**Background**

Wafer plants oxidise 100 mm wafers in horizontal tube furnaces. A long quartz boat of wafers rides on the loader's rolling base along a slotted loader tube. The base cannot lift, so operators slide the boat into place, which chips quartz and sheds particles. We need a hand-worked lift trolley that sits on the base, raises the boat, and sets it down in the tube.

**Goals**

- Lift 5 to 8 mm. The boat travels at least 1.5 mm above the tube floor. Lowered, the trolley withdraws at least 1 mm clear under the parked boat. Base height is set on site.
- One hand, one movement, a definite stop at each end. Effort: 0.5 N m at most if the control turns, 15 N if it is pushed.
- Let go at any height, it stays. Raised, it sinks less than 0.1 mm. Fingers can lock it at any height.
- The boat stays level within 0.5 mm over its length, even with its whole weight 90 mm off centre.
- It can be carried without coming apart, and strips for cleaning with hand tools.

**Constraints**

- Boat: 30 N loaded, up to 100 °C, on two runners 8 x 254 mm with fully rounded ends, 50 mm between centres. It parks on side ledges, level with the runners, beside the slot.
- Slot: 75 mm wide, in a floor 5 mm thick.
- Base: open-ended channel 2 3/4 inch wide, walls 6 mm high, one 8-32 screw entering 8 mm. Beside it, space is free to 15 mm below the channel floor.
- Height lowered: 60 mm above the channel floor. Mass: 2.7 kg.
- Grip 75 to 140 mm out from the channel.
- No damage from 60 N standing on it, or from 100 N (and 3 N m, if it turns) on the control.
- Clean room, isopropanol wiping. No metal touches quartz; nothing rubs above the boat's runners; no paint or zinc.
- 60 a year. A premium product: reliability comes before price.
- Our shop mills, turns and grinds, and buys in sheet cutting, heat treatment, plating, castings, mouldings and catalogue parts.

# The design

### What the boat and the tube ask

The moving load is 38 N: 30 N of boat and about 8 N of platform and fittings. I aim for 6 mm of lift. Two carry the boat over the tube floor. The other four drop the supports below the parked boat, and a 2.5 mm lip on them then passes with about 1.5 mm to spare.

The trolley has two halves: a block in the base's channel and a platform above it. I draw it upside down on its boat supports, the way up in which it is assembled, so heights in the block count from the face toward the platform.

### A turn, not a screw or a wedge

A lifting screw of 2 mm pitch needs three turns, which is not one movement. A wedge sloped 1 in 8 needs 48 mm of stroke. With friction of 0.12 on both its faces it takes 38 x (0.125 + 0.24) = 14 N, leaving 1 N of the allowance for everything else.

An eccentric does it in half a turn. The cam is a 30 mm disc bored 3.1 mm off centre, so it lifts 6.2 mm, less 0.2 mm of clearance at the bottom. It runs on a hardened wear plate. At 60 N standing load plus the platform, contact stress is 0.418 x √(68 x 200,000 / (5.4 x 15)) = 171 MPa, which is low for hardened 440C on 420.

### Keeping a long boat level

One cam near the middle gives no level, so posts must guide the platform. With the boat 90 mm off centre, four guides share 2,700 N mm, or 675 each. In plain bushes 28 mm long that makes eight side forces of 24 N. At dry friction of 0.2 they drag with 39 N, more than the 38 N that should bring the platform down. It would hang.

I therefore buy 12 mm linear ball bushings, without seals, whose drag could hold up the empty platform. The posts are 11.98 mm, hardened and ground. Each fills all 28 mm of its bushing even when raised. The bushings stand 210 mm apart lengthwise and 28 mm across, leaving 1.9 mm of wall beside the long bore described below.

### Sixty millimetres of height

Supports take 12.7 mm and the platform 6.35 mm, leaving 41 mm. The block is 28.6 mm thick and lies 6.8 mm from the platform. The bushings project 6.3 mm into that gap, and the hollow posts run through the block, ending 0.3 mm inside its underside. The total is 54.5 mm.

A solid block of this size weighs 1.5 kg in 6061 and 4.4 kg in stainless steel. The mass limit decides for aluminium.

### Staying where it is let go

Halfway up, the load turns the handle back with 38 x 3.1 = 118 N mm. Friction at cam and bushes resists with only 38 x 0.12 x 18.2 = 83 N mm, so the cam alone would run down. A stop past the top would cure only the raised position. I use both a stop and a brake.

A stop dog on the shaft carries an 18 mm drum. A spring presses a PEEK pad on it with 55 N, giving 55 x (0.25 x 9 + 0.12 x 3.15) = 145 N mm. The dog's arm lands flat in the block at 0 and 190 degrees. The second stop is 10 degrees past the top, so the load holds the handle there.

The lock presses another pad on the drum. The shaft runs across the block, the platform covers one face and the channel the other. The free way in is lengthwise, so a knurled screw in the block's end pushes a 90 mm rod down the long bore. A third pad separates the rod from the turning tip. A fork on the block's end keeps the screw captive.

### A handle that takes a hard hand

The T-handle's crossbar stands 88 to 100 mm out from the block. A 100 N push bends the shaft with 100 x 92.8 = 9,280 N mm at the outer bush. With 3 N m of twist, the 6.31 mm shaft sees about 390 MPa. Annealed 304 would bend; aged 17-4PH yields at about 1,000 MPa. The dog is held by a screw through the shaft. At 3 N m it shears with 3,000 / 6.31 / 5 mm² = 95 MPa.

### Resting and carrying

Lowered, the cam is free. Two pins on the block's side seat in a notched rail, and two block corners meet lugs. The weight then bypasses the shaft. Two headed keepers hook under cross screws after 6.6 mm, so the halves cannot part when carried.

### What touches the quartz

Two PEEK supports carry the runners, with screw heads sunk 2.7 mm below them. PEEK stands 100 °C and is softer than quartz. The seats lie 10.2 mm above the platform, so with the boat carried 2 mm up, the platform stays 3.2 mm below the tube floor. Outer lips and end lips locate the boat.

### Making sixty a year

Sixty sets do not pay for casting or moulding tools, so every piece made to our drawings but the coiled drag spring is cut from stock. Gun drilling and spring coiling are not on the shop's list; who does them must still be settled.

- **Block:** milled from bar. The 5.2 mm bore, 182 mm deep, is gun drilled while the bar is solid. Pockets get round corners. Bushing seats are bored in one set-up.
- **Platform:** cast tooling plate, whose faces stay as sold; only outline and threads are cut. It is hard anodised, as are the rail and lugs.
- **Posts, cam, shaft:** turned and ground. No thread is cut in hardened steel.
- **Dog:** milled, with drum and bore in one set-up so the drum runs true.
- **Fork and wear plate:** laser cut.

Bought parts are the ball bushings, flanged plastic bushes, screws, a nut and washer, spacers and a wire thread insert, which keeps the lock screw's thread out of bare aluminium.

### Putting it together

Wear plate, posts, keepers, rail and lugs go on the platform, the posts slightly loose. Bushings and bushes are pressed into the block, and the thread insert is fitted. Spring and first pad go down the long bore, then dog and cam into their openings, then pad, rod, pad and lock screw. The shaft, with its crossbar pressed on, passes through, and its screws go in, then the fork and the rest pins. The block is lowered onto the posts, and the cross screw and bolt are fitted. After the supports, the lift is cycled and the posts are tightened down their bores, centred by their own bushings.

### Check against the brief

- **Lift:** met, 5.95 mm at the upper stop; about 2 mm over the floor and 1.45 mm under the parked boat.
- **One movement, two stops:** met, 190 degrees.
- **Effort:** met while the balls run freely, 38 x (3.1 + 0.12 x 18.2) + 145 = 346 N mm of 500; drag from a warm platform is not in this sum.
- **Stays put, sinks under 0.1 mm:** to be tested. From top centre to the stop it drops 0.05 mm.
- **Finger lock:** to be tested; I estimate 0.9 N m of hold.
- **Level:** to be tested. If the balls bear over 20 mm, play gives 0.02 / 20 x 254 = 0.25 mm; bending of the plate adds an estimated 0.1 mm. The limit allows 0.03 mm of play, so the tolerances of post and bushing must be set within that.
- **Carrying, stripping:** met; only pressed parts and the thread insert stay together.
- **Slot:** met, the supports are 65.4 mm wide overall.
- **Channel:** met in height; the lowest side fitting is 9 mm above its floor, and the crossbar swings about 10 mm below it, where 15 are free. The 8-32 screw finds 8.8 mm of thread for its 8. The block is 69.8 mm wide in 69.85, so its tolerance must be matched to the base's.
- **Height, mass, grip:** met, at 54.5 mm, 2.38 kg, and 88 to 100 mm.
- **60 N standing:** met in the middle of the platform; near its ends, where the guides take the tilt, to be tested.
- **100 N and 3 N m:** met for shaft and dog screw; the crossbar's press fit and the plastic bushes are to be tested.
- **No metal on quartz, rubbing parts below, no paint or zinc:** met.
- **Clean room, wiping:** not shown. The ball bushings are not stainless, so a grease that isopropanol leaves in place must be chosen for them, and the brake's particles counted, before release.
- **Price:** not costed.

There are weak spots. The post play takes up only about 4 K between platform and block (210 mm x 0.000023 x 4 = 0.02 mm); beyond that the balls start to drag. How far a 100 °C boat warms the platform must be worked out; if too far, the supports must insulate it better. The brake costs 0.14 N m on every lift. No spring returns the platform, so it relies on its own weight. The cam is centred in its slot by feeler. The supports fit one boat and must be recut for another.

design.py (build123d, millimetres) builds the pieces and their assembly, and ends with product, the parts list, where each made piece names the folder of its shop programs. Its other words: bodies: what moves as one, the first standing still; joins: how the copies of a body hold; joints: a tree, each at 0 in the pose drawn; after: joints that move first; holds_by: the pair that keeps a setting, or hand, or load; stops: copies that meet at the end of a range; followers: pushed along until they touch; springs: their two ends; order: each copy with the way it comes from, and how far; show: about six seconds of the product at work; part_of: the larger machine; carries: the load of its use; yearly: how many are made in a year; spec: the ratings, loads, sizes and flows of such a product.

FILE: design.py
"""Wafer boat lift trolley, lying upside down on its boat supports.

A T-handle turns an eccentric cam, which pushes the platform away from the block on four posts.
A sprung pad drags on the handle, so that it stays where it is left; the knurled screw locks it.
"""
from math import cos, radians, sin, tan

from build123d import *


# Unified threads, ASME B1.1: major diameter, pitch, tap drill
NO_6 = (3.5, 0.794, 2.7)  # 6-32 UNC
NO_8 = (4.17, 0.794, 3.4)  # 8-32 UNC
QUARTER = (6.35, 0.907, 5.45)  # 1/4-28 UNF
INSERT = (7.53, 0.907, 6.6)  # 1/4-28 STI, ASME B18.29.1
CLEAR_D, TAPPED, RUN_OUT = 3.8, 11, 2.5  # 6-32 clearance; blind thread; drilled beyond it
HEAD_D, FILLISTER_T, SOCKET = 5.7, 3.3, 2.8  # 6-32 cap and fillister heads
HEAD_8, SOCKET_8, CLEAR_8 = 6.9, 3.6, 4.5  # 8-32 cap screw
SUNK_D, SUNK_ANGLE, COUNTERBORE = 7.1, 82, 6.2  # 6-32 flat head; room for a cap head
SET_L, SHORT, MEDIUM, CORNER_L, CROSS_L, LONG, THROUGH = 7.9, 9.5, 12.7, 22.2, 31.8, 38.1, 76.2  # screws
SPACER_D, SPACER_L = 6.35, 3.2
WASHER_D, WASHER_T = 9.5, 1.2
NUT_AF, NUT_HEX, NUT_T = 6.35, 2.4, 3.6
DRIVE_W, DRIVE_DEPTH, DRIVE_ANGLES = 1.1, 1.5, (-25, 85, 40, 80)  # slots of the corner screws

# Block; its heights count from the face toward the platform
BLOCK_L, BLOCK_W, BLOCK_T = 279.4, 69.8, 28.6
EDGE, CORNER_R = 0.3, 0.5
BUSHING_X, BUSHING_Y, MOUTH_D, THROAT_D = 105, 14, 23.5, 16
BUSHING_BORE, BUSHING_D, BUSHING_L = 12, 19.03, 28  # ISO 10285 series 1, sold oversize for an H7 seat
BUSHING_SEAT, BUSHING_DEPTH = 19, 21.7  # pressed home against the shoulder under the mouth
RETAINER_D = 17
SLOT_X, SLOT_Y, SLOT_L, SLOT_W = 1.4, 11.6, 38, 7  # offset to the side where the lobe swings
BASE_SCREW = (-3.9, -6.7)  # 8-32 UNC; takes 8 of the screw that holds the block in the rolling base's channel

# Cam, shaft and handle
CAM_D, CAM_T, THROW = 30, 6, 3.1
CAM_RELIEF = 0.2  # lowered, the platform lies on its rests and the cam is free
SWING = 190  # ends past top dead centre, so that the load holds the handle
SET_ANGLE = 35  # the set screw lies in the idle half of the cam
SHAFT_Z, BORE_D, SHAFT_D = 10.1, 6.35, 6.31
SHAFT_START, FLAT_DEPTH, FLAT_W = -16.5, 0.6, 5
SPIGOT_D, SPIGOT_L = 6.44, 11  # knurled, and pressed into the crossbar, ending 1 short of its far side
BAR_D, BAR_L, BAR_R, BAR_Y, BAR_TILT = 12, 57, 2, 128.5, 20
BUSH_SEAT, BUSH_REAMED, BUSH_DRILL, BUSH_DRILLED = 7.94, 53, 7.7, 54  # three seats in line, 5/16 H7
BUSH_D, BUSH_L, THRUST_BUSH_L, FLANGE_D, FLANGE_T = 7.98, 12.7, 4.8, 12.7, 0.8  # sold oversize

# Stop dog: a brake drum with an arm, between the flanges of two bushes
DRUM_D, DOG_L, DOG_Y, END_PLAY = 18, 14, -4, 0.2
ARM_W, ARM_T, ARM_REACH, ARM_R = 12, 6, 16, 5.5
DOG_SCREW_Y, DOG_SCREW_SEAT, DOG_HOLE = -6.5, 5, 3.55  # a close-fitting screw through dog and shaft
WELL_L, WELL_DEPTH, WELL_R = 24, 19.8, 4.5  # room for the drum
LEDGE_L, LEDGE_W = 42, 7  # the arm lands flat on the floor of this slot

# Platform; its heights count from the face toward the block
PLATE_T, GAP = 6.35, 6.8
PLATE_L, PLATE_W, PLATE_STEP_Y, PLATE_R = 284.4, 93.6, -33, 4.5
RAIL_L, RAIL_W, RAIL_H = 257, 10.2, 13.4
NOTCH_W, NOTCH_DEPTH = 9.2, 7.2
REST_X, REST_Z = 76.2, 4.1
LUG_L, LUG_W, LUG_R = 7.2, RAIL_W, 1.5
LUG_TOE = 8
FRONT_SCREW_X, REAR_SCREW_X, CORNER_Y = 125.5, 138.6, 43.8
POST_L, POST_BORE, POST_LEAD = 35.1, 8.5, 0.5
POST_PLAY, POST_FLOOR, POST_R = 0.02, 6.5, 0.8
WEAR_L, WEAR_W, WEAR_R, WEAR_PITCH = 40, 14, 4.5, 26

# Boat supports, for a long quartz boat on two runners 8 x 254, 50 apart
SUPPORT_L, SUPPORT_W, SUPPORT_H, SUPPORT_FOOT = 268, 12.7, 12.7, 4
SUPPORT_Y, SUPPORT_INSET, SUPPORT_PITCH, SUPPORT_HOLES = 25, 5, 80, 4
SEAT_L, SEAT_W, SEAT_R = 258, 9.2, 3.5
LIP_H = 2.5  # of the 6 of lift, 2 clear the tube and 1.5 let the lips pass under the parked boat

# Keepers: headed pillars on the platform, whose heads land flat on the shanks of two cross screws in the block
KEEPER_D, KEEPER_L, KEEPER_HEAD, KEEPER_HEAD_T, KEEPER_OFFSET, TRAVEL = 7, 30, 15.5, 2.5, 6, 6.6
POCKET_L, POCKET_W, POCKET_R, POCKET_DEPTH, POCKET_OFFSET = 23, 18, 5.5, 26.2, 3.5
CROSS_SCREW, CROSS_BOLT = (-62.5, -22), (55, 0)  # where each passes through its keeper's pocket
CROSS_TAPPED = 33

# Lock and drag: two pads on the drum, one pushed by the knurled screw through a rod, the other by a spring
TAB_W, TAB_T, TAB_TOP, TAB_R = 17, 4, 21.8, 1
TAB_FOOT_W, TAB_FOOT_H, TAB_PITCH, TAB_SLOT = 29, 9, 20, 6.6
KNOB_D, KNOB_T, KNOB_CHAMFER = 15, 9.5, 1
COLLAR_D, COLLAR_L, TOMMY_D, TOMMY_Z = 9.5, 20.8, 2, 14.3
GROOVE_D, GROOVE_Z, TAKE_UP, UNSCREWED = 6, 2, 1.5, 720  # the tab leaves 1.5 for wear and two turns out
LOCK_SHANK, NECK_D, NECK_L = 13, 5, 2
RECESS_D, RECESS_DEPTH, INSERT_START, INSERT_L, LOCK_TAPPED = 10, 5.5, 7, 9.5, 18
ROD_D, ROD_HOLE, PAD_L = 5, 5.2, 12
SPRING_D, SPRING_WIRE, SPRING_COILS, SPRING_FREE, SPRING_L = 5, 1, 16, 27.5, 21  # 55 N, 0.14 N m of drag

# Sizes that follow from these
PLATE_Z = SUPPORT_H + PLATE_T
BLOCK_Z = PLATE_Z + GAP
AXIS_Z = BLOCK_Z + SHAFT_Z
SIDE, END = BLOCK_W / 2, BLOCK_L / 2
OVER = radians(SWING - 180)
LIFT = 2 * THROW - CAM_RELIEF
POST_D = BUSHING_BORE - POST_PLAY
WELL_W = DOG_L + END_PLAY + 2 * FLANGE_T
ARM_Y = DOG_Y - (DOG_L - ARM_T) / 2
LEDGE_DEPTH = SHAFT_Z + ARM_W / 2
SHOULDER_Y = BAR_Y - BAR_D / 2
FLAT_R = SHAFT_D / 2 - FLAT_DEPTH
WEAR_T = GAP + SHAFT_Z + THROW - CAM_D / 2 - CAM_RELIEF
RAIL_Y = PLATE_W / 2 - RAIL_W
NOTCH_Z = GAP + REST_Z - SPACER_D / 2 + NOTCH_W / 2
KEEPER_H = KEEPER_L + KEEPER_HEAD_T
CROSS_Z = KEEPER_L - GAP - TRAVEL - NO_6[0] / 2
BACK_OFF = QUARTER[1] * UNSCREWED / 360
GROOVE_W = BACK_OFF + TAB_T + TAKE_UP
LOCK_X = BACK_OFF + GROOVE_Z - END
PAD_X = DRUM_D / 2 + PAD_L
ROD_L = -LOCK_X - LOCK_SHANK - PAD_L - PAD_X  # a third pad lies under the screw's turning tip
ROD_DRILLED = END + PAD_X + SPRING_L

POSTS = [(i * BUSHING_X, j * BUSHING_Y) for i in (-1, 1) for j in (-1, 1)]
FRONT_CORNERS = [(i * FRONT_SCREW_X, -CORNER_Y) for i in (-1, 1)]
REAR_CORNERS = [(i * REAR_SCREW_X, CORNER_Y) for i in (-1, 1)]
KEEPERS = [(x + KEEPER_OFFSET, y) for x, y in (CROSS_SCREW, CROSS_BOLT)]
POCKETS = [(x + POCKET_OFFSET, y) for x, y in (CROSS_SCREW, CROSS_BOLT)]
WEAR_SCREWS = [(i * WEAR_PITCH / 2, SLOT_Y) for i in (-1, 1)]
SUPPORT_ROW = [((n - (SUPPORT_HOLES - 1) / 2) * SUPPORT_PITCH, 0) for n in range(SUPPORT_HOLES)]
SUPPORT_SCREWS = [(x, j * SUPPORT_Y) for j in (-1, 1) for x, _ in SUPPORT_ROW]
PLATE_HOLES = FRONT_CORNERS + REAR_CORNERS + KEEPERS + WEAR_SCREWS + SUPPORT_SCREWS
TAB_SCREWS = [(i * TAB_PITCH / 2, TAB_FOOT_H / 2) for i in (-1, 1)]
REST_PINS = [(i * REST_X, REST_Z) for i in (-1, 1)]

UP = (Align.CENTER, Align.CENTER, Align.MIN)
DOWN = (Align.CENTER, Align.CENTER, Align.MAX)
TO_FRONT, TO_REAR, TO_LEFT, TO_RIGHT, FLIP = Rot(X=90), Rot(X=-90), Rot(Y=-90), Rot(Y=90), Rot(Y=180)
TO_SET_SCREW = Rot(Y=180 + SET_ANGLE)
HOLE_FROM_FLAT = TO_SET_SCREW.inverse()


def blind_thread(thread, depth):
    Hole(thread[0] / 2, depth)
    Hole(thread[2] / 2, depth + RUN_OUT)


def make_block():
    with BuildPart() as block:
        Box(BLOCK_L, BLOCK_W, BLOCK_T, align=UP)
        fillet(block.edges().filter_by(Axis.Z), CORNER_R)
        with Locations(*POSTS):
            Hole(BUSHING_SEAT / 2, BUSHING_DEPTH)
        levels = block.edges().group_by(Axis.Z)
        chamfer([*levels[0], *levels[-1]], EDGE)
        with Locations(Plane.XY.offset(BLOCK_T)):
            with Locations(*POSTS):
                CounterSinkHole(THROAT_D / 2, MOUTH_D / 2, counter_sink_angle=90)
            with Locations(BASE_SCREW):
                Hole(NO_8[0] / 2, BLOCK_T - SHAFT_Z)
        with BuildSketch(), Locations((SLOT_X, SLOT_Y)):
            SlotOverall(SLOT_L, SLOT_W)
        extrude(amount=BLOCK_T, mode=Mode.SUBTRACT)
        # Room for the stop dog and the keepers
        with BuildSketch(), Locations((0, DOG_Y)):
            RectangleRounded(WELL_L, WELL_W, WELL_R)
        extrude(amount=WELL_DEPTH, mode=Mode.SUBTRACT)
        with BuildSketch(), Locations((0, ARM_Y)):
            SlotOverall(LEDGE_L, LEDGE_W)
        extrude(amount=LEDGE_DEPTH, mode=Mode.SUBTRACT)
        with BuildSketch(), Locations(*POCKETS):
            RectangleRounded(POCKET_L, POCKET_W, POCKET_R)
        extrude(amount=POCKET_DEPTH, mode=Mode.SUBTRACT)
        with Locations(Plane.XZ.offset(-SIDE)), Locations((0, SHAFT_Z)):
            Hole(BUSH_SEAT / 2, BUSH_REAMED)
            Hole(BUSH_DRILL / 2, BUSH_DRILLED)
        with Locations(Plane.XZ.offset(SIDE)):
            with Locations((CROSS_SCREW[0], CROSS_Z)):  # clear in the near wall, tapped in the far one
                Hole(CLEAR_D / 2, SIDE + CROSS_SCREW[1])
                blind_thread(NO_6, CROSS_TAPPED)
            with Locations((CROSS_BOLT[0], CROSS_Z)):
                Hole(CLEAR_D / 2)
            with Locations(*REST_PINS):
                blind_thread(NO_6, TAPPED)
        with Locations(Plane.YZ.offset(-END)):
            with Locations((0, SHAFT_Z)):
                Hole(RECESS_D / 2, RECESS_DEPTH)
                blind_thread(INSERT, LOCK_TAPPED)
                Hole(ROD_HOLE / 2, ROD_DRILLED)
            with Locations(*TAB_SCREWS):
                blind_thread(NO_6, TAPPED)
    return block.part


def make_platform():
    with BuildPart() as plate:
        with BuildSketch() as outline:
            Rectangle(RAIL_L, PLATE_W)
            with Locations((0, PLATE_STEP_Y)):
                Rectangle(PLATE_L, PLATE_W / 2 - PLATE_STEP_Y, align=(Align.CENTER, Align.MIN))
            fillet(outline.vertices().group_by(Axis.Y)[1].sort_by(Axis.X)[1:3], PLATE_R)
            ends = outline.vertices().group_by(Axis.X)
            fillet([*ends[0], *ends[-1], *outline.vertices().group_by(Axis.Y)[0]], CORNER_R)
        extrude(amount=-PLATE_T)
        with Locations(*PLATE_HOLES):
            Hole(NO_6[0] / 2)
        with Locations(*POSTS):
            Hole(NO_8[0] / 2)
    return plate.part


def make_rail():
    """The front rest: the block's rest pins seat in its notches. Origin under the inner face."""
    with BuildPart() as rail:
        Box(RAIL_L, RAIL_W, RAIL_H, align=(Align.CENTER, Align.MAX, Align.MIN))
        fillet(rail.edges().filter_by(Axis.Y), CORNER_R)
        with BuildSketch(Plane.XZ), Locations(*[(x, NOTCH_Z + RAIL_H / 2) for x, _ in REST_PINS]):
            SlotCenterToCenter(RAIL_H, NOTCH_W, rotation=90)
        extrude(amount=NOTCH_DEPTH, mode=Mode.SUBTRACT)
        with Locations(*[(x, y + RAIL_Y) for x, y in FRONT_CORNERS]):
            Hole(CLEAR_D / 2)
    return rail.part


def make_lug():
    """A rear rest: the block's corner lands on its toe. Origin under the inner face."""
    with BuildPart() as lug:
        with BuildSketch():
            with Locations((0, -LUG_TOE)):
                RectangleRounded(LUG_L, LUG_TOE + LUG_W, LUG_R, align=(Align.CENTER, Align.MIN))
            with Locations((0, CORNER_Y - RAIL_Y)):
                Circle(CLEAR_D / 2, mode=Mode.SUBTRACT)
        extrude(amount=RAIL_H)
        with Locations((0, -LUG_TOE / 2, GAP)):
            Box(LUG_L, LUG_TOE, RAIL_H, align=UP, mode=Mode.SUBTRACT)
    return lug.part


def make_boat_support():
    """A runner of the boat lies in the seat, above the screw heads; a lip holds it outside and at both ends."""
    with BuildPart() as support:
        with Locations((0, -SUPPORT_INSET)):
            Box(SUPPORT_L, SUPPORT_W, SUPPORT_H, align=(Align.CENTER, Align.MIN, Align.MIN))
        with BuildSketch(Plane.XY.offset(SUPPORT_H)), Locations((0, -SUPPORT_INSET)):
            RectangleRounded(SEAT_L, 2 * SEAT_W, SEAT_R)
        extrude(amount=-LIP_H, mode=Mode.SUBTRACT)
        with Locations(Plane.XY.offset(SUPPORT_H)), Locations(*SUPPORT_ROW):
            CounterBoreHole(CLEAR_D / 2, COUNTERBORE / 2, SUPPORT_H - SUPPORT_FOOT)
    return support.part


def make_guide_post():
    """Lowered, its dark end stands in the mouth, 0.3 under the block's face; raised, it still fills its bushing."""
    with BuildPart() as post:
        Cylinder(POST_D / 2, POST_L, align=UP)
        chamfer(post.edges().sort_by(Axis.Z)[-1], POST_LEAD)
        with Locations((0, 0, POST_L)):
            CounterBoreHole(CLEAR_8 / 2, POST_BORE / 2, POST_L - POST_FLOOR)
        fillet(post.edges().filter_by(GeomType.CIRCLE).group_by(Axis.Z)[1].sort_by(SortBy.RADIUS)[-1], POST_R)
    return post.part


def make_keeper():
    with BuildPart() as keeper:
        Cylinder(KEEPER_D / 2, KEEPER_L, align=UP)
        with Locations((0, 0, KEEPER_H)):
            Cylinder(KEEPER_HEAD / 2, KEEPER_HEAD_T, align=DOWN)
            CounterSinkHole(CLEAR_D / 2, SUNK_D / 2, counter_sink_angle=SUNK_ANGLE)
    return keeper.part


def make_wear_plate():
    """The cam slides on it in a film of PFPE grease."""
    with BuildPart() as plate:
        with BuildSketch():
            RectangleRounded(WEAR_L, WEAR_W, WEAR_R)
        extrude(amount=-WEAR_T)
        with GridLocations(WEAR_PITCH, 0, 2, 1):
            CounterSinkHole(CLEAR_D / 2, SUNK_D / 2, counter_sink_angle=SUNK_ANGLE)
    return plate.part


def make_cam():
    with BuildPart() as cam:
        with BuildSketch(Plane.XZ):
            with Locations((0, THROW)):
                Circle(CAM_D / 2)
            Circle(BORE_D / 2, mode=Mode.SUBTRACT)
        extrude(amount=CAM_T / 2, both=True)
        chamfer(cam.edges().filter_by(GeomType.CIRCLE).group_by(SortBy.RADIUS)[-1], EDGE)
        with Locations(TO_SET_SCREW):
            Cylinder(NO_6[0] / 2, CAM_D / 2, align=UP, mode=Mode.SUBTRACT)
    return cam.part


def make_handle_shaft():
    with BuildPart() as shaft:
        with BuildSketch(Plane.ZX.offset(SHAFT_START)):
            Circle(SHAFT_D / 2)
        extrude(amount=SHOULDER_Y - SHAFT_START)
        with BuildSketch(Plane.ZX.offset(SHOULDER_Y)):
            Circle(SPIGOT_D / 2)
        extrude(amount=SPIGOT_L)
        rims = shaft.edges().sort_by(Axis.Y)
        chamfer([rims[0], rims[-1]], EDGE)
        with Locations((0, SLOT_Y, FLAT_R)):
            Box(SHAFT_D, FLAT_W, SHAFT_D, align=UP, mode=Mode.SUBTRACT)
        with Locations(Pos(Y=DOG_SCREW_Y) * HOLE_FROM_FLAT):
            Hole(DOG_HOLE / 2)
    return shaft.part


def make_crossbar():
    with BuildPart() as bar:
        Cylinder(BAR_D / 2, BAR_L)
        fillet(bar.edges().filter_by(GeomType.CIRCLE), BAR_R)
        with Locations(TO_FRONT):
            Hole(BORE_D / 2)
    return bar.part


def make_stop_dog():
    """The pads bear on its drum. One flank of the arm lands flat in the block at each end of the handle's swing."""
    r = ARM_W / 2
    with BuildPart() as dog:
        with BuildSketch(Plane.ZX.offset(-DOG_L / 2)):
            Circle(DRUM_D / 2)
        extrude(amount=DOG_L)
        with BuildSketch(Plane.XZ.offset(DOG_L / 2)) as arm:
            Polygon((r * sin(OVER), -r * cos(OVER)), (ARM_REACH, ARM_REACH * tan(OVER) - r / cos(OVER)),
                    (ARM_REACH, r), (0, r), align=None)
            fillet(arm.vertices().group_by(Axis.X)[-1], CORNER_R)
        extrude(amount=-ARM_T)
        fillet(dog.edges().filter_by(Axis.Y).filter_by_position(Axis.X, r, DRUM_D / 2 - 1), ARM_R)
        with Locations(TO_FRONT):
            Hole(BORE_D / 2)
        with Locations(Pos(0, DOG_SCREW_Y - DOG_Y, -DRUM_D / 2) * FLIP):
            CounterBoreHole(DOG_HOLE / 2, COUNTERBORE / 2, DRUM_D / 2 - DOG_SCREW_SEAT, DRUM_D / 2)
            Hole(NO_6[0] / 2)
    return dog.part


def make_lock_tab():
    """A fork on the block's end: it stands clear in the lock screw's groove and keeps the screw captive."""
    standing = (Align.CENTER, Align.MIN)
    with BuildPart() as tab:
        with BuildSketch() as outline:
            Rectangle(TAB_W, TAB_TOP, align=standing)
            Rectangle(TAB_FOOT_W, TAB_FOOT_H, align=standing)
            Rectangle(TAB_SLOT, SHAFT_Z, align=standing, mode=Mode.SUBTRACT)
            fillet(outline.vertices() - outline.vertices().group_by(Axis.Y)[2], TAB_R)
            with Locations((0, SHAFT_Z)):
                Circle(TAB_SLOT / 2, mode=Mode.SUBTRACT)
            with Locations(*TAB_SCREWS):
                Circle(CLEAR_D / 2, mode=Mode.SUBTRACT)
        extrude(amount=TAB_T)
    return tab.part


def make_lock_screw():
    """Its tip pushes the lock rod. The head is diamond knurled."""
    with BuildPart() as screw:
        with Locations((0, 0, COLLAR_L)):
            Cylinder(KNOB_D / 2, KNOB_T, align=UP)
        chamfer(screw.edges().filter_by(GeomType.CIRCLE), KNOB_CHAMFER)
        with Locations((0, 0, COLLAR_L)):
            Cylinder(COLLAR_D / 2, COLLAR_L - GROOVE_Z - GROOVE_W, align=DOWN)
        Cylinder(GROOVE_D / 2, COLLAR_L, align=UP)
        Cylinder(COLLAR_D / 2, GROOVE_Z, align=UP)
        Cylinder(NECK_D / 2, NECK_L, align=DOWN)
        with Locations((0, 0, -NECK_L)):
            Cylinder(QUARTER[0] / 2, LOCK_SHANK - NECK_L, align=DOWN)
        chamfer(screw.edges().sort_by(Axis.Z)[0], 2 * EDGE)
        with Locations(Pos(Z=TOMMY_Z) * TO_LEFT):
            Hole(TOMMY_D / 2)
    return screw.part


def make_lock_rod():
    with BuildPart() as rod:
        Cylinder(ROD_D / 2, ROD_L, align=UP)
    return rod.part


def make_brake_pad():
    with BuildPart() as pad:
        Cylinder(ROD_D / 2, PAD_L, align=UP)
    return pad.part


def make_drag_spring():
    return make_sleeve(SPRING_D, SPRING_D - 2 * SPRING_WIRE, SPRING_L)


# Bought parts
def make_sleeve(outside, bore, length):
    with BuildPart() as sleeve:
        Cylinder(outside / 2, length, align=UP)
        Hole(bore / 2)
    return sleeve.part


def make_flanged_bush(length):
    with BuildPart() as bush:
        Cylinder(BUSH_D / 2, length - FLANGE_T, align=DOWN)
        chamfer(bush.edges().sort_by(Axis.Z)[0], EDGE)
        Cylinder(FLANGE_D / 2, FLANGE_T, align=UP)
        Hole(BORE_D / 2)
    return bush.part


def make_bushing_shell():
    with BuildPart() as shell:
        Cylinder(BUSHING_D / 2, BUSHING_L, align=UP)
        chamfer(shell.edges().filter_by(GeomType.CIRCLE), EDGE)
        Hole(RETAINER_D / 2 - EDGE)
        with Locations((0, 0, EDGE)):  # the rims hold the retainer
            Cylinder(RETAINER_D / 2, BUSHING_L - 2 * EDGE, align=UP, mode=Mode.SUBTRACT)
    return shell.part


def make_cap_screw(length, d=NO_6[0], head=HEAD_D, socket=SOCKET):
    with BuildPart() as screw:
        Cylinder(head / 2, d, align=UP)
        Cylinder(d / 2, length, align=DOWN)
        rims = screw.edges().sort_by(Axis.Z)
        chamfer([rims[0], rims[-1]], EDGE)
        with BuildSketch(Plane.XY.offset(d)):
            RegularPolygon(socket / 2, 6, major_radius=False)
        extrude(amount=-d / 2, mode=Mode.SUBTRACT)
    return screw.part


def make_corner_screw():
    with BuildPart() as screw:
        Cylinder(HEAD_D / 2, FILLISTER_T, align=UP)
        with Locations((0, 0, FILLISTER_T - HEAD_D)):
            Sphere(HEAD_D, mode=Mode.INTERSECT)
        with Locations((0, 0, FILLISTER_T)):
            Box(2 * HEAD_D, DRIVE_W, DRIVE_DEPTH, align=DOWN, mode=Mode.SUBTRACT)
        Cylinder(NO_6[0] / 2, CORNER_L, align=DOWN)
    return screw.part


def make_sunk_screw(length):
    with BuildPart() as screw:
        Cylinder(NO_6[0] / 2, length, align=DOWN)
        Cone(NO_6[0] / 2, SUNK_D / 2, (SUNK_D - NO_6[0]) / 2 / tan(radians(SUNK_ANGLE / 2)), align=DOWN)
        with BuildSketch():
            RegularPolygon(1, 6, major_radius=False)
        extrude(amount=-1.5, mode=Mode.SUBTRACT)
    return screw.part


def make_set_screw():
    with BuildPart() as screw:
        Cylinder(NO_6[0] / 2, SET_L, align=DOWN)
        chamfer(screw.edges().sort_by(Axis.Z)[0], 0.8)
        with BuildSketch():
            RegularPolygon(0.8, 6, major_radius=False)
        extrude(amount=-2, mode=Mode.SUBTRACT)
    return screw.part


def make_lock_nut():
    with BuildPart() as nut:
        with BuildSketch():
            RegularPolygon(NUT_AF / 2, 6, major_radius=False, rotation=30)
        extrude(amount=NUT_HEX)
        Cylinder(NUT_AF / 2 - 0.1, NUT_T, align=UP)
        fillet(nut.edges().sort_by(Axis.Z)[-1], 0.8)
        Hole(NO_6[0] / 2)
    return nut.part


if __name__ == "__main__":
    on_plate, on_block, on_axis = Pos(Z=PLATE_Z), Pos(Z=BLOCK_Z), Pos(Z=AXIS_Z)
    corners = [on_plate * Pos(x, y, RAIL_H) for x, y in FRONT_CORNERS + REAR_CORNERS]
    rests = [on_block * Pos(x, -SIDE, z) * TO_FRONT for x, z in REST_PINS]
    bushings = [on_block * Pos(x, y, BUSHING_DEPTH - BUSHING_L) for x, y in POSTS]
    lug, support, post, keeper, pad = make_lug(), make_boat_support(), make_guide_post(), make_keeper(), make_brake_pad()
    short_screw, medium_screw, corner_screw = make_cap_screw(SHORT), make_cap_screw(MEDIUM), make_corner_screw()
    post_screw = make_cap_screw(MEDIUM, NO_8[0], HEAD_8, SOCKET_8)
    wear_screw, keeper_screw = make_sunk_screw(SHORT), make_sunk_screw(LONG)
    spacer = make_sleeve(SPACER_D, NO_6[0] + 0.1, SPACER_L)
    shell, thrust_bush = make_bushing_shell(), make_flanged_bush(THRUST_BUSH_L)
    retainer = make_sleeve(RETAINER_D, BUSHING_BORE, BUSHING_L - 2 * EDGE)
    assembly = Compound(children=[
        on_plate * make_platform(),  # Platform-1
        on_plate * Pos(Y=-RAIL_Y) * make_rail(),  # Rail-1
        *[on_plate * Pos(x, RAIL_Y) * lug for x, _ in REAR_CORNERS],  # Lug
        *[place * spacer for place in corners],  # Corner spacer
        *[place * Pos(Z=SPACER_L) * Rot(Z=a) * corner_screw for place, a in zip(corners, DRIVE_ANGLES)],  # Corner screw
        *[Rot(Z=a) * Pos(0, SUPPORT_Y, SUPPORT_H) * FLIP * support for a in (180, 0)],  # Boat support
        *[Pos(x, y, SUPPORT_H - SUPPORT_FOOT) * FLIP * short_screw for x, y in SUPPORT_SCREWS],  # Support screw
        *[on_plate * Pos(x, y) * post for x, y in POSTS],  # Guide post
        *[on_plate * Pos(x, y, POST_FLOOR) * post_screw for x, y in POSTS],  # Post screw
        on_plate * Pos(0, SLOT_Y, WEAR_T) * make_wear_plate(),  # Wear plate-1
        *[on_plate * Pos(x, y, WEAR_T) * wear_screw for x, y in WEAR_SCREWS],  # Wear plate screw
        *[on_plate * Pos(x, y) * keeper for x, y in KEEPERS],  # Keeper
        *[on_plate * Pos(x, y, KEEPER_H) * keeper_screw for x, y in KEEPERS],  # Keeper screw
        on_block * make_block(),  # Block-1
        *[place * shell for place in bushings],  # Ball bushing
        *[place * Pos(Z=EDGE) * retainer for place in bushings],  # Ball retainer
        on_axis * Pos(Y=SIDE) * TO_REAR * make_flanged_bush(BUSH_L),  # Shaft bush-1
        *[on_axis * Pos(Y=DOG_Y) * way * Pos(Z=-WELL_W / 2) * thrust_bush for way in (TO_REAR, TO_FRONT)],  # Thrust bush
        *[place * spacer for place in rests],  # Rest sleeve
        *[place * Pos(Z=SPACER_L) * medium_screw for place in rests],  # Rest screw
        on_block * Pos(CROSS_SCREW[0], -SIDE, CROSS_Z) * TO_FRONT * make_cap_screw(CROSS_L),  # Cross screw-1
        on_block * Pos(CROSS_BOLT[0], SIDE, CROSS_Z) * TO_REAR * make_sleeve(WASHER_D, CLEAR_D, WASHER_T),  # Bolt washer-1
        on_block * Pos(CROSS_BOLT[0], SIDE + WASHER_T, CROSS_Z) * TO_REAR * make_cap_screw(THROUGH),  # Cross bolt-1
        on_block * Pos(CROSS_BOLT[0], -SIDE, CROSS_Z) * TO_FRONT * make_lock_nut(),  # Lock nut-1
        on_axis * TO_SET_SCREW * make_handle_shaft(),  # Handle shaft-1
        on_axis * Pos(Y=BAR_Y) * Rot(Y=BAR_TILT) * make_crossbar(),  # Crossbar-1
        on_axis * Pos(Y=SLOT_Y) * make_cam(),  # Cam-1
        on_axis * TO_SET_SCREW * Pos(0, SLOT_Y, FLAT_R + SET_L) * make_set_screw(),  # Set screw-1
        on_axis * Pos(Y=DOG_Y) * make_stop_dog(),  # Stop dog-1
        on_axis * Pos(0, DOG_SCREW_Y, -DOG_SCREW_SEAT) * FLIP * medium_screw,  # Dog screw-1
        *[on_axis * Pos(X=x) * TO_RIGHT * pad for x in (-PAD_X, DRUM_D / 2, LOCK_X + LOCK_SHANK)],  # Brake pad
        on_axis * Pos(X=PAD_X) * TO_RIGHT * make_drag_spring(),  # Drag spring-1
        on_axis * Pos(X=-PAD_X) * TO_LEFT * make_lock_rod(),  # Lock rod-1
        on_axis * Pos(X=INSERT_START - END) * TO_RIGHT * make_sleeve(INSERT[0], QUARTER[0], INSERT_L),  # Thread insert-1
        on_axis * Pos(X=LOCK_X) * TO_LEFT * make_lock_screw(),  # Lock screw-1
        on_block * Plane.YZ.offset(-END - TAB_T).location * make_lock_tab(),  # Lock tab-1
        *[on_block * Pos(-END - TAB_T, y, z) * TO_LEFT * medium_screw for y, z in TAB_SCREWS],  # Tab screw
    ])


def copies(name, count):
    return [f"{name}-{n + 1}" for n in range(count)]


def made(folder, material, finish, **more):
    return {"folder": folder, "material": material, "finish": finish, **more}


def bought(name, grams, **more):
    return {"bought": name, "material": "stainless steel", "finish": "stainless steel", "grams": grams, **more}


def thread(size, male, start, end):
    return [{"male": male, "d": size[0], "pitch": size[1], "from": start, "to": end}]


def bought_screw(name, length, grams, size=NO_6, plain=0):
    return bought(name, grams, threads=thread(size, True, [0, 0, -plain], [0, 0, -length]))


def put(what, way, travel):
    return {"put": what if isinstance(what, list) else [what], "from": way, "travel": travel}


ABOVE, BELOW, FRONT, REAR, LEFT = [0, 0, 1], [0, 0, -1], [0, -1, 0], [0, 1, 0], [-1, 0, 0]
BALL_BUSHING = "compact linear ball bushing 12 x 19 x 28, without seals"  # seal drag would hold up the empty platform
SPACER = bought("round spacer No. 6, 1/4 x 1/8 inch, stainless", 0.5)
MEDIUM_SCREW = bought_screw("socket cap screw 6-32 x 1/2 inch, ASME B18.3", MEDIUM, 1.4)
POLYMER = {"material": "fibre-filled bearing plastic", "finish": "dark grey plastic"}
UNLOCKED = 180
HARD_ANODISED, NATURAL_PEEK = "#8c8e8a anodised aluminium", "#b9a888 plastic"

product = {
    "name": "Wafer boat lift trolley",
    "yearly": 60,
    "part_of": "boat loader of a horizontal oxidation furnace",
    "pieces": {
        "Block": made("block", "aluminium 6061-T6", "aluminium"),
        "Platform": made("platform", "aluminium tooling plate", HARD_ANODISED),
        "Rail": made("rail", "aluminium 6061-T6", HARD_ANODISED),
        "Lug": made("lug", "aluminium 6061-T6", HARD_ANODISED),
        "Boat support": made("boat_support", "PEEK", NATURAL_PEEK),
        "Guide post": made("guide_post", "stainless steel 440C", "blackened steel"),
        "Wear plate": made("wear_plate", "stainless steel 420", "ground steel"),
        "Keeper": made("keeper", "stainless steel 304", "stainless steel"),
        "Cam": made("cam", "stainless steel 440C", "ground steel"),
        "Handle shaft": made("handle_shaft", "stainless steel 17-4PH", "stainless steel"),
        "Crossbar": made("crossbar", "stainless steel 304", "stainless steel"),
        "Stop dog": made("stop_dog", "stainless steel 304", "stainless steel"),
        "Brake pad": made("brake_pad", "PEEK", NATURAL_PEEK),
        "Drag spring": made("drag_spring", "stainless steel 304", "stainless steel"),
        "Lock rod": made("lock_rod", "stainless steel 304", "stainless steel"),
        "Lock tab": made("lock_tab", "stainless steel 304", "stainless steel"),
        "Lock screw": made("lock_screw", "stainless steel 304", "stainless steel", threads=thread(
            QUARTER, True, [0, 0, -NECK_L], [0, 0, -LOCK_SHANK])),
        "Ball bushing": bought(BALL_BUSHING, 10, material="bearing steel", finish="ground steel"),
        "Ball retainer": bought(BALL_BUSHING, 9, material="bearing steel", finish="black plastic"),
        "Shaft bush": bought("flanged plain bush 1/4 x 5/16 x 1/2 inch, flange 1/2, plastic", 0.4, **POLYMER),
        "Thrust bush": bought("flanged plain bush 1/4 x 5/16 x 3/16 inch, flange 1/2, plastic", 0.2, **POLYMER),
        "Thread insert": bought("wire thread insert 1/4-28 x 3/8 inch, gall-resistant stainless S21800", 0.9, threads=[
            *thread(INSERT, True, [0, 0, 0], [0, 0, INSERT_L]), *thread(QUARTER, False, [0, 0, 0], [0, 0, INSERT_L])]),
        "Corner screw": bought_screw("slotted fillister screw 6-32 x 7/8 inch, ASME B18.6.3", CORNER_L, 2),
        "Support screw": bought_screw("socket cap screw 6-32 x 3/8 inch, ASME B18.3, locking patch", SHORT, 1.2),
        "Post screw": bought_screw("socket cap screw 8-32 x 1/2 inch, ASME B18.3, locking patch", MEDIUM, 2.2, NO_8),
        "Dog screw": bought_screw("socket cap screw 6-32 x 1/2 inch, ASME B18.3, locking patch", MEDIUM, 1.4),
        "Tab screw": MEDIUM_SCREW,
        "Rest screw": MEDIUM_SCREW,
        "Cross screw": bought_screw("socket cap screw 6-32 x 1 1/4 inch, ASME B18.3", CROSS_L, 2.7, plain=12.7),
        "Cross bolt": bought_screw("socket cap screw 6-32 x 3 inch, ASME B18.3", THROUGH, 6, plain=50.8),
        "Wear plate screw": bought_screw("countersunk socket screw 6-32 x 3/8 inch, ASME B18.3", SHORT, 0.8),
        "Keeper screw": bought_screw("countersunk socket screw 6-32 x 1 1/2 inch, ASME B18.3, locking patch", LONG, 2.7),
        "Set screw": bought_screw("socket set screw 6-32 x 5/16 inch, ASME B18.3, locking patch", SET_L, 0.4),
        "Lock nut": bought("nylon-insert nut 6-32, small pattern", 0.6,
                           threads=thread(NO_6, False, [0, 0, 0], [0, 0, NUT_T])),
        "Bolt washer": bought("plain washer No. 6, 3/8 inch, stainless", 0.6),
        "Corner spacer": SPACER,
        "Rest sleeve": SPACER,
    },
    "bodies": {
        "platform": ["Platform-1"],
        "block": ["Block-1", *copies("Ball bushing", 4), *copies("Ball retainer", 4), "Shaft bush-1",
                  *copies("Thrust bush", 2), *copies("Rest sleeve", 2), *copies("Rest screw", 2),
                  "Cross screw-1", "Cross bolt-1", "Bolt washer-1", "Lock nut-1", *copies("Brake pad", 3),
                  "Drag spring-1", "Lock rod-1", "Thread insert-1", "Lock tab-1", *copies("Tab screw", 2)],
        "handle": ["Handle shaft-1", "Crossbar-1", "Cam-1", "Set screw-1", "Stop dog-1", "Dog screw-1"],
        "lock screw": ["Lock screw-1"],
    },
    "joins": [
        *[[name, "Block-1", "press"] for name in [*copies("Ball bushing", 4), "Shaft bush-1", *copies("Thrust bush", 2)]],
        ["Crossbar-1", "Handle shaft-1", "press"],
    ],
    "joints": [
        {"name": "lift", "type": "slide", "on": "platform", "moves": "block", "at": [*POSTS[0], BLOCK_Z],
         "axis": ABOVE, "range": [0, TRAVEL]},
        # Finger tight, the lock holds about 0.9 N m; forced, its pad slips on the drum and the guides feel nothing
        {"name": "handle", "type": "hinge", "on": "block", "moves": "handle", "at": [0, SLOT_Y, AXIS_Z],
         "axis": REAR, "range": [0, SWING], "after": {"lock": UNLOCKED}, "holds_by": ["Brake pad-2", "Stop dog-1"]},
        {"name": "lock", "type": "screw", "on": "block", "moves": "lock screw",
         "at": [-END, 0, AXIS_Z], "axis": LEFT, "pitch": QUARTER[1], "range": [0, UNSCREWED]},
    ],
    "followers": [{"joint": "lift", "between": ["Cam-1", "Wear plate-1"], "toward": -1}],
    "springs": [{"copy": "Drag spring-1", "from": ["block", [PAD_X, 0, AXIS_Z]],
                 "to": ["block", [PAD_X + SPRING_L, 0, AXIS_Z]]}],
    "stops": [
        {"joint": "handle", "at": 0, "between": ["Stop dog-1", "Block-1"]},
        {"joint": "handle", "at": SWING, "between": ["Stop dog-1", "Block-1"]},
        {"joint": "lift", "at": 0, "between": ["Rest sleeve-1", "Rail-1"]},
        {"joint": "lift", "at": 0, "between": ["Block-1", "Lug-1"]},
        {"joint": "lift", "at": TRAVEL, "between": ["Cross bolt-1", "Keeper-2"]},
        {"joint": "lock", "at": 0, "between": ["Lock screw-1", "Brake pad-3"]},
        {"joint": "lock", "at": UNSCREWED, "between": ["Lock screw-1", "Lock tab-1"]},
    ],
    "order": [
        {"put": ["Platform-1"]},
        put("Wear plate-1", ABOVE, 10),
        put(copies("Wear plate screw", 2), ABOVE, 15),
        put(copies("Guide post", 4), ABOVE, 10),
        put(copies("Post screw", 4), ABOVE, 45),  # tightened last of all, once the bushings have centred the posts
        put(copies("Keeper", 2), ABOVE, 10),
        put(copies("Keeper screw", 2), ABOVE, 45),
        put(["Rail-1", *copies("Lug", 2)], ABOVE, 15),
        put(copies("Corner spacer", 4), ABOVE, 10),
        put(copies("Corner screw", 4), ABOVE, 25),
        {"group": "T-handle", "steps": [{"put": ["Handle shaft-1"]}, put("Crossbar-1", REAR, 20)]},
        {"group": "block unit", "steps": [
            {"put": ["Block-1"]},
            *[put([f"Ball bushing-{n}", f"Ball retainer-{n}"], BELOW, 35) for n in (1, 2, 3, 4)],
            # Each goes down the well, and a mandrel in the shaft's bore draws it up to its flange
            {"put": ["Thrust bush-1"], "path": [[0, 6, 0], [0, 0, -20]]},
            {"put": ["Thrust bush-2"], "path": [[0, -6, 0], [0, 0, -20]]},
            put("Shaft bush-1", REAR, 15),
            put("Thread insert-1", LEFT, 20),
            put("Drag spring-1", LEFT, 185),
            put("Brake pad-2", LEFT, 165),
            put(["Cam-1", "Stop dog-1"], BELOW, 35),
            put("Brake pad-1", LEFT, 135),
            put("Lock rod-1", LEFT, 125),
            put("Brake pad-3", LEFT, 35),
            put("Lock screw-1", LEFT, 20),  # jacks the dog into line against the drag spring
            put("@T-handle", REAR, 55),
            put("Dog screw-1", BELOW, 20),
            put("Set screw-1", list(Plane(TO_SET_SCREW).z_dir), 20),
            put("Lock tab-1", ABOVE, 30),
            put(copies("Tab screw", 2), LEFT, 40),
            put(copies("Rest sleeve", 2), FRONT, 10),
            put(copies("Rest screw", 2), FRONT, 20),
        ]},
        put("@block unit", ABOVE, 40),
        put("Cross screw-1", FRONT, 35),
        put("Bolt washer-1", REAR, 15),
        put("Cross bolt-1", REAR, 85),
        put("Lock nut-1", FRONT, 15),
        put(copies("Boat support", 2), BELOW, 10),
        put(copies("Support screw", 8), BELOW, 20),
    ],
    "show": [
        {"move": {"lock": 2 * UNLOCKED}, "seconds": 0.7},
        {"move": {"handle": SWING}, "seconds": 1.8},
        {"move": {"lock": 0}, "seconds": 0.7},
        {"move": {"lock": 2 * UNLOCKED}, "seconds": 0.7},
        {"move": {"handle": 0}, "seconds": 1.8},
        {"move": {"lock": 0}, "seconds": 0.7},
    ],
    "carries": [{"on": ["Block-1"], "newtons": 30}],
    "spec": {
        "wafer": 100,
        "grams": 2380,
        "range_c": [15, 100],  # of the boat; the trolley stays near room temperature
        "work": [{"drive": "handle", "by": "hand", "out": "lift", "travel": LIFT, "newtons": 38}],  # boat and platform
        "loads": [{"on": "Block-1", "newtons": 60, "way": BELOW}, {"joint": "handle", "newton_metres": 3},
                  {"on": "Crossbar-1", "newtons": 100, "way": LEFT},
                  {"on": "Boat support-1", "newtons": 30, "way": ABOVE, "at": [BUSHING_X, -SUPPORT_Y, LIP_H]}],
        "mates": [["Block-1", "base channel 2 3/4 inch", [0, 0, BLOCK_Z + BLOCK_T], ABOVE],
                  ["Block-1", "8-32", [*BASE_SCREW, BLOCK_Z + BLOCK_T], ABOVE],
                  ["Boat support-1", "boat runner", [0, -SUPPORT_Y, LIP_H], BELOW],
                  ["Boat support-2", "boat runner", [0, SUPPORT_Y, LIP_H], BELOW]],
    },
}
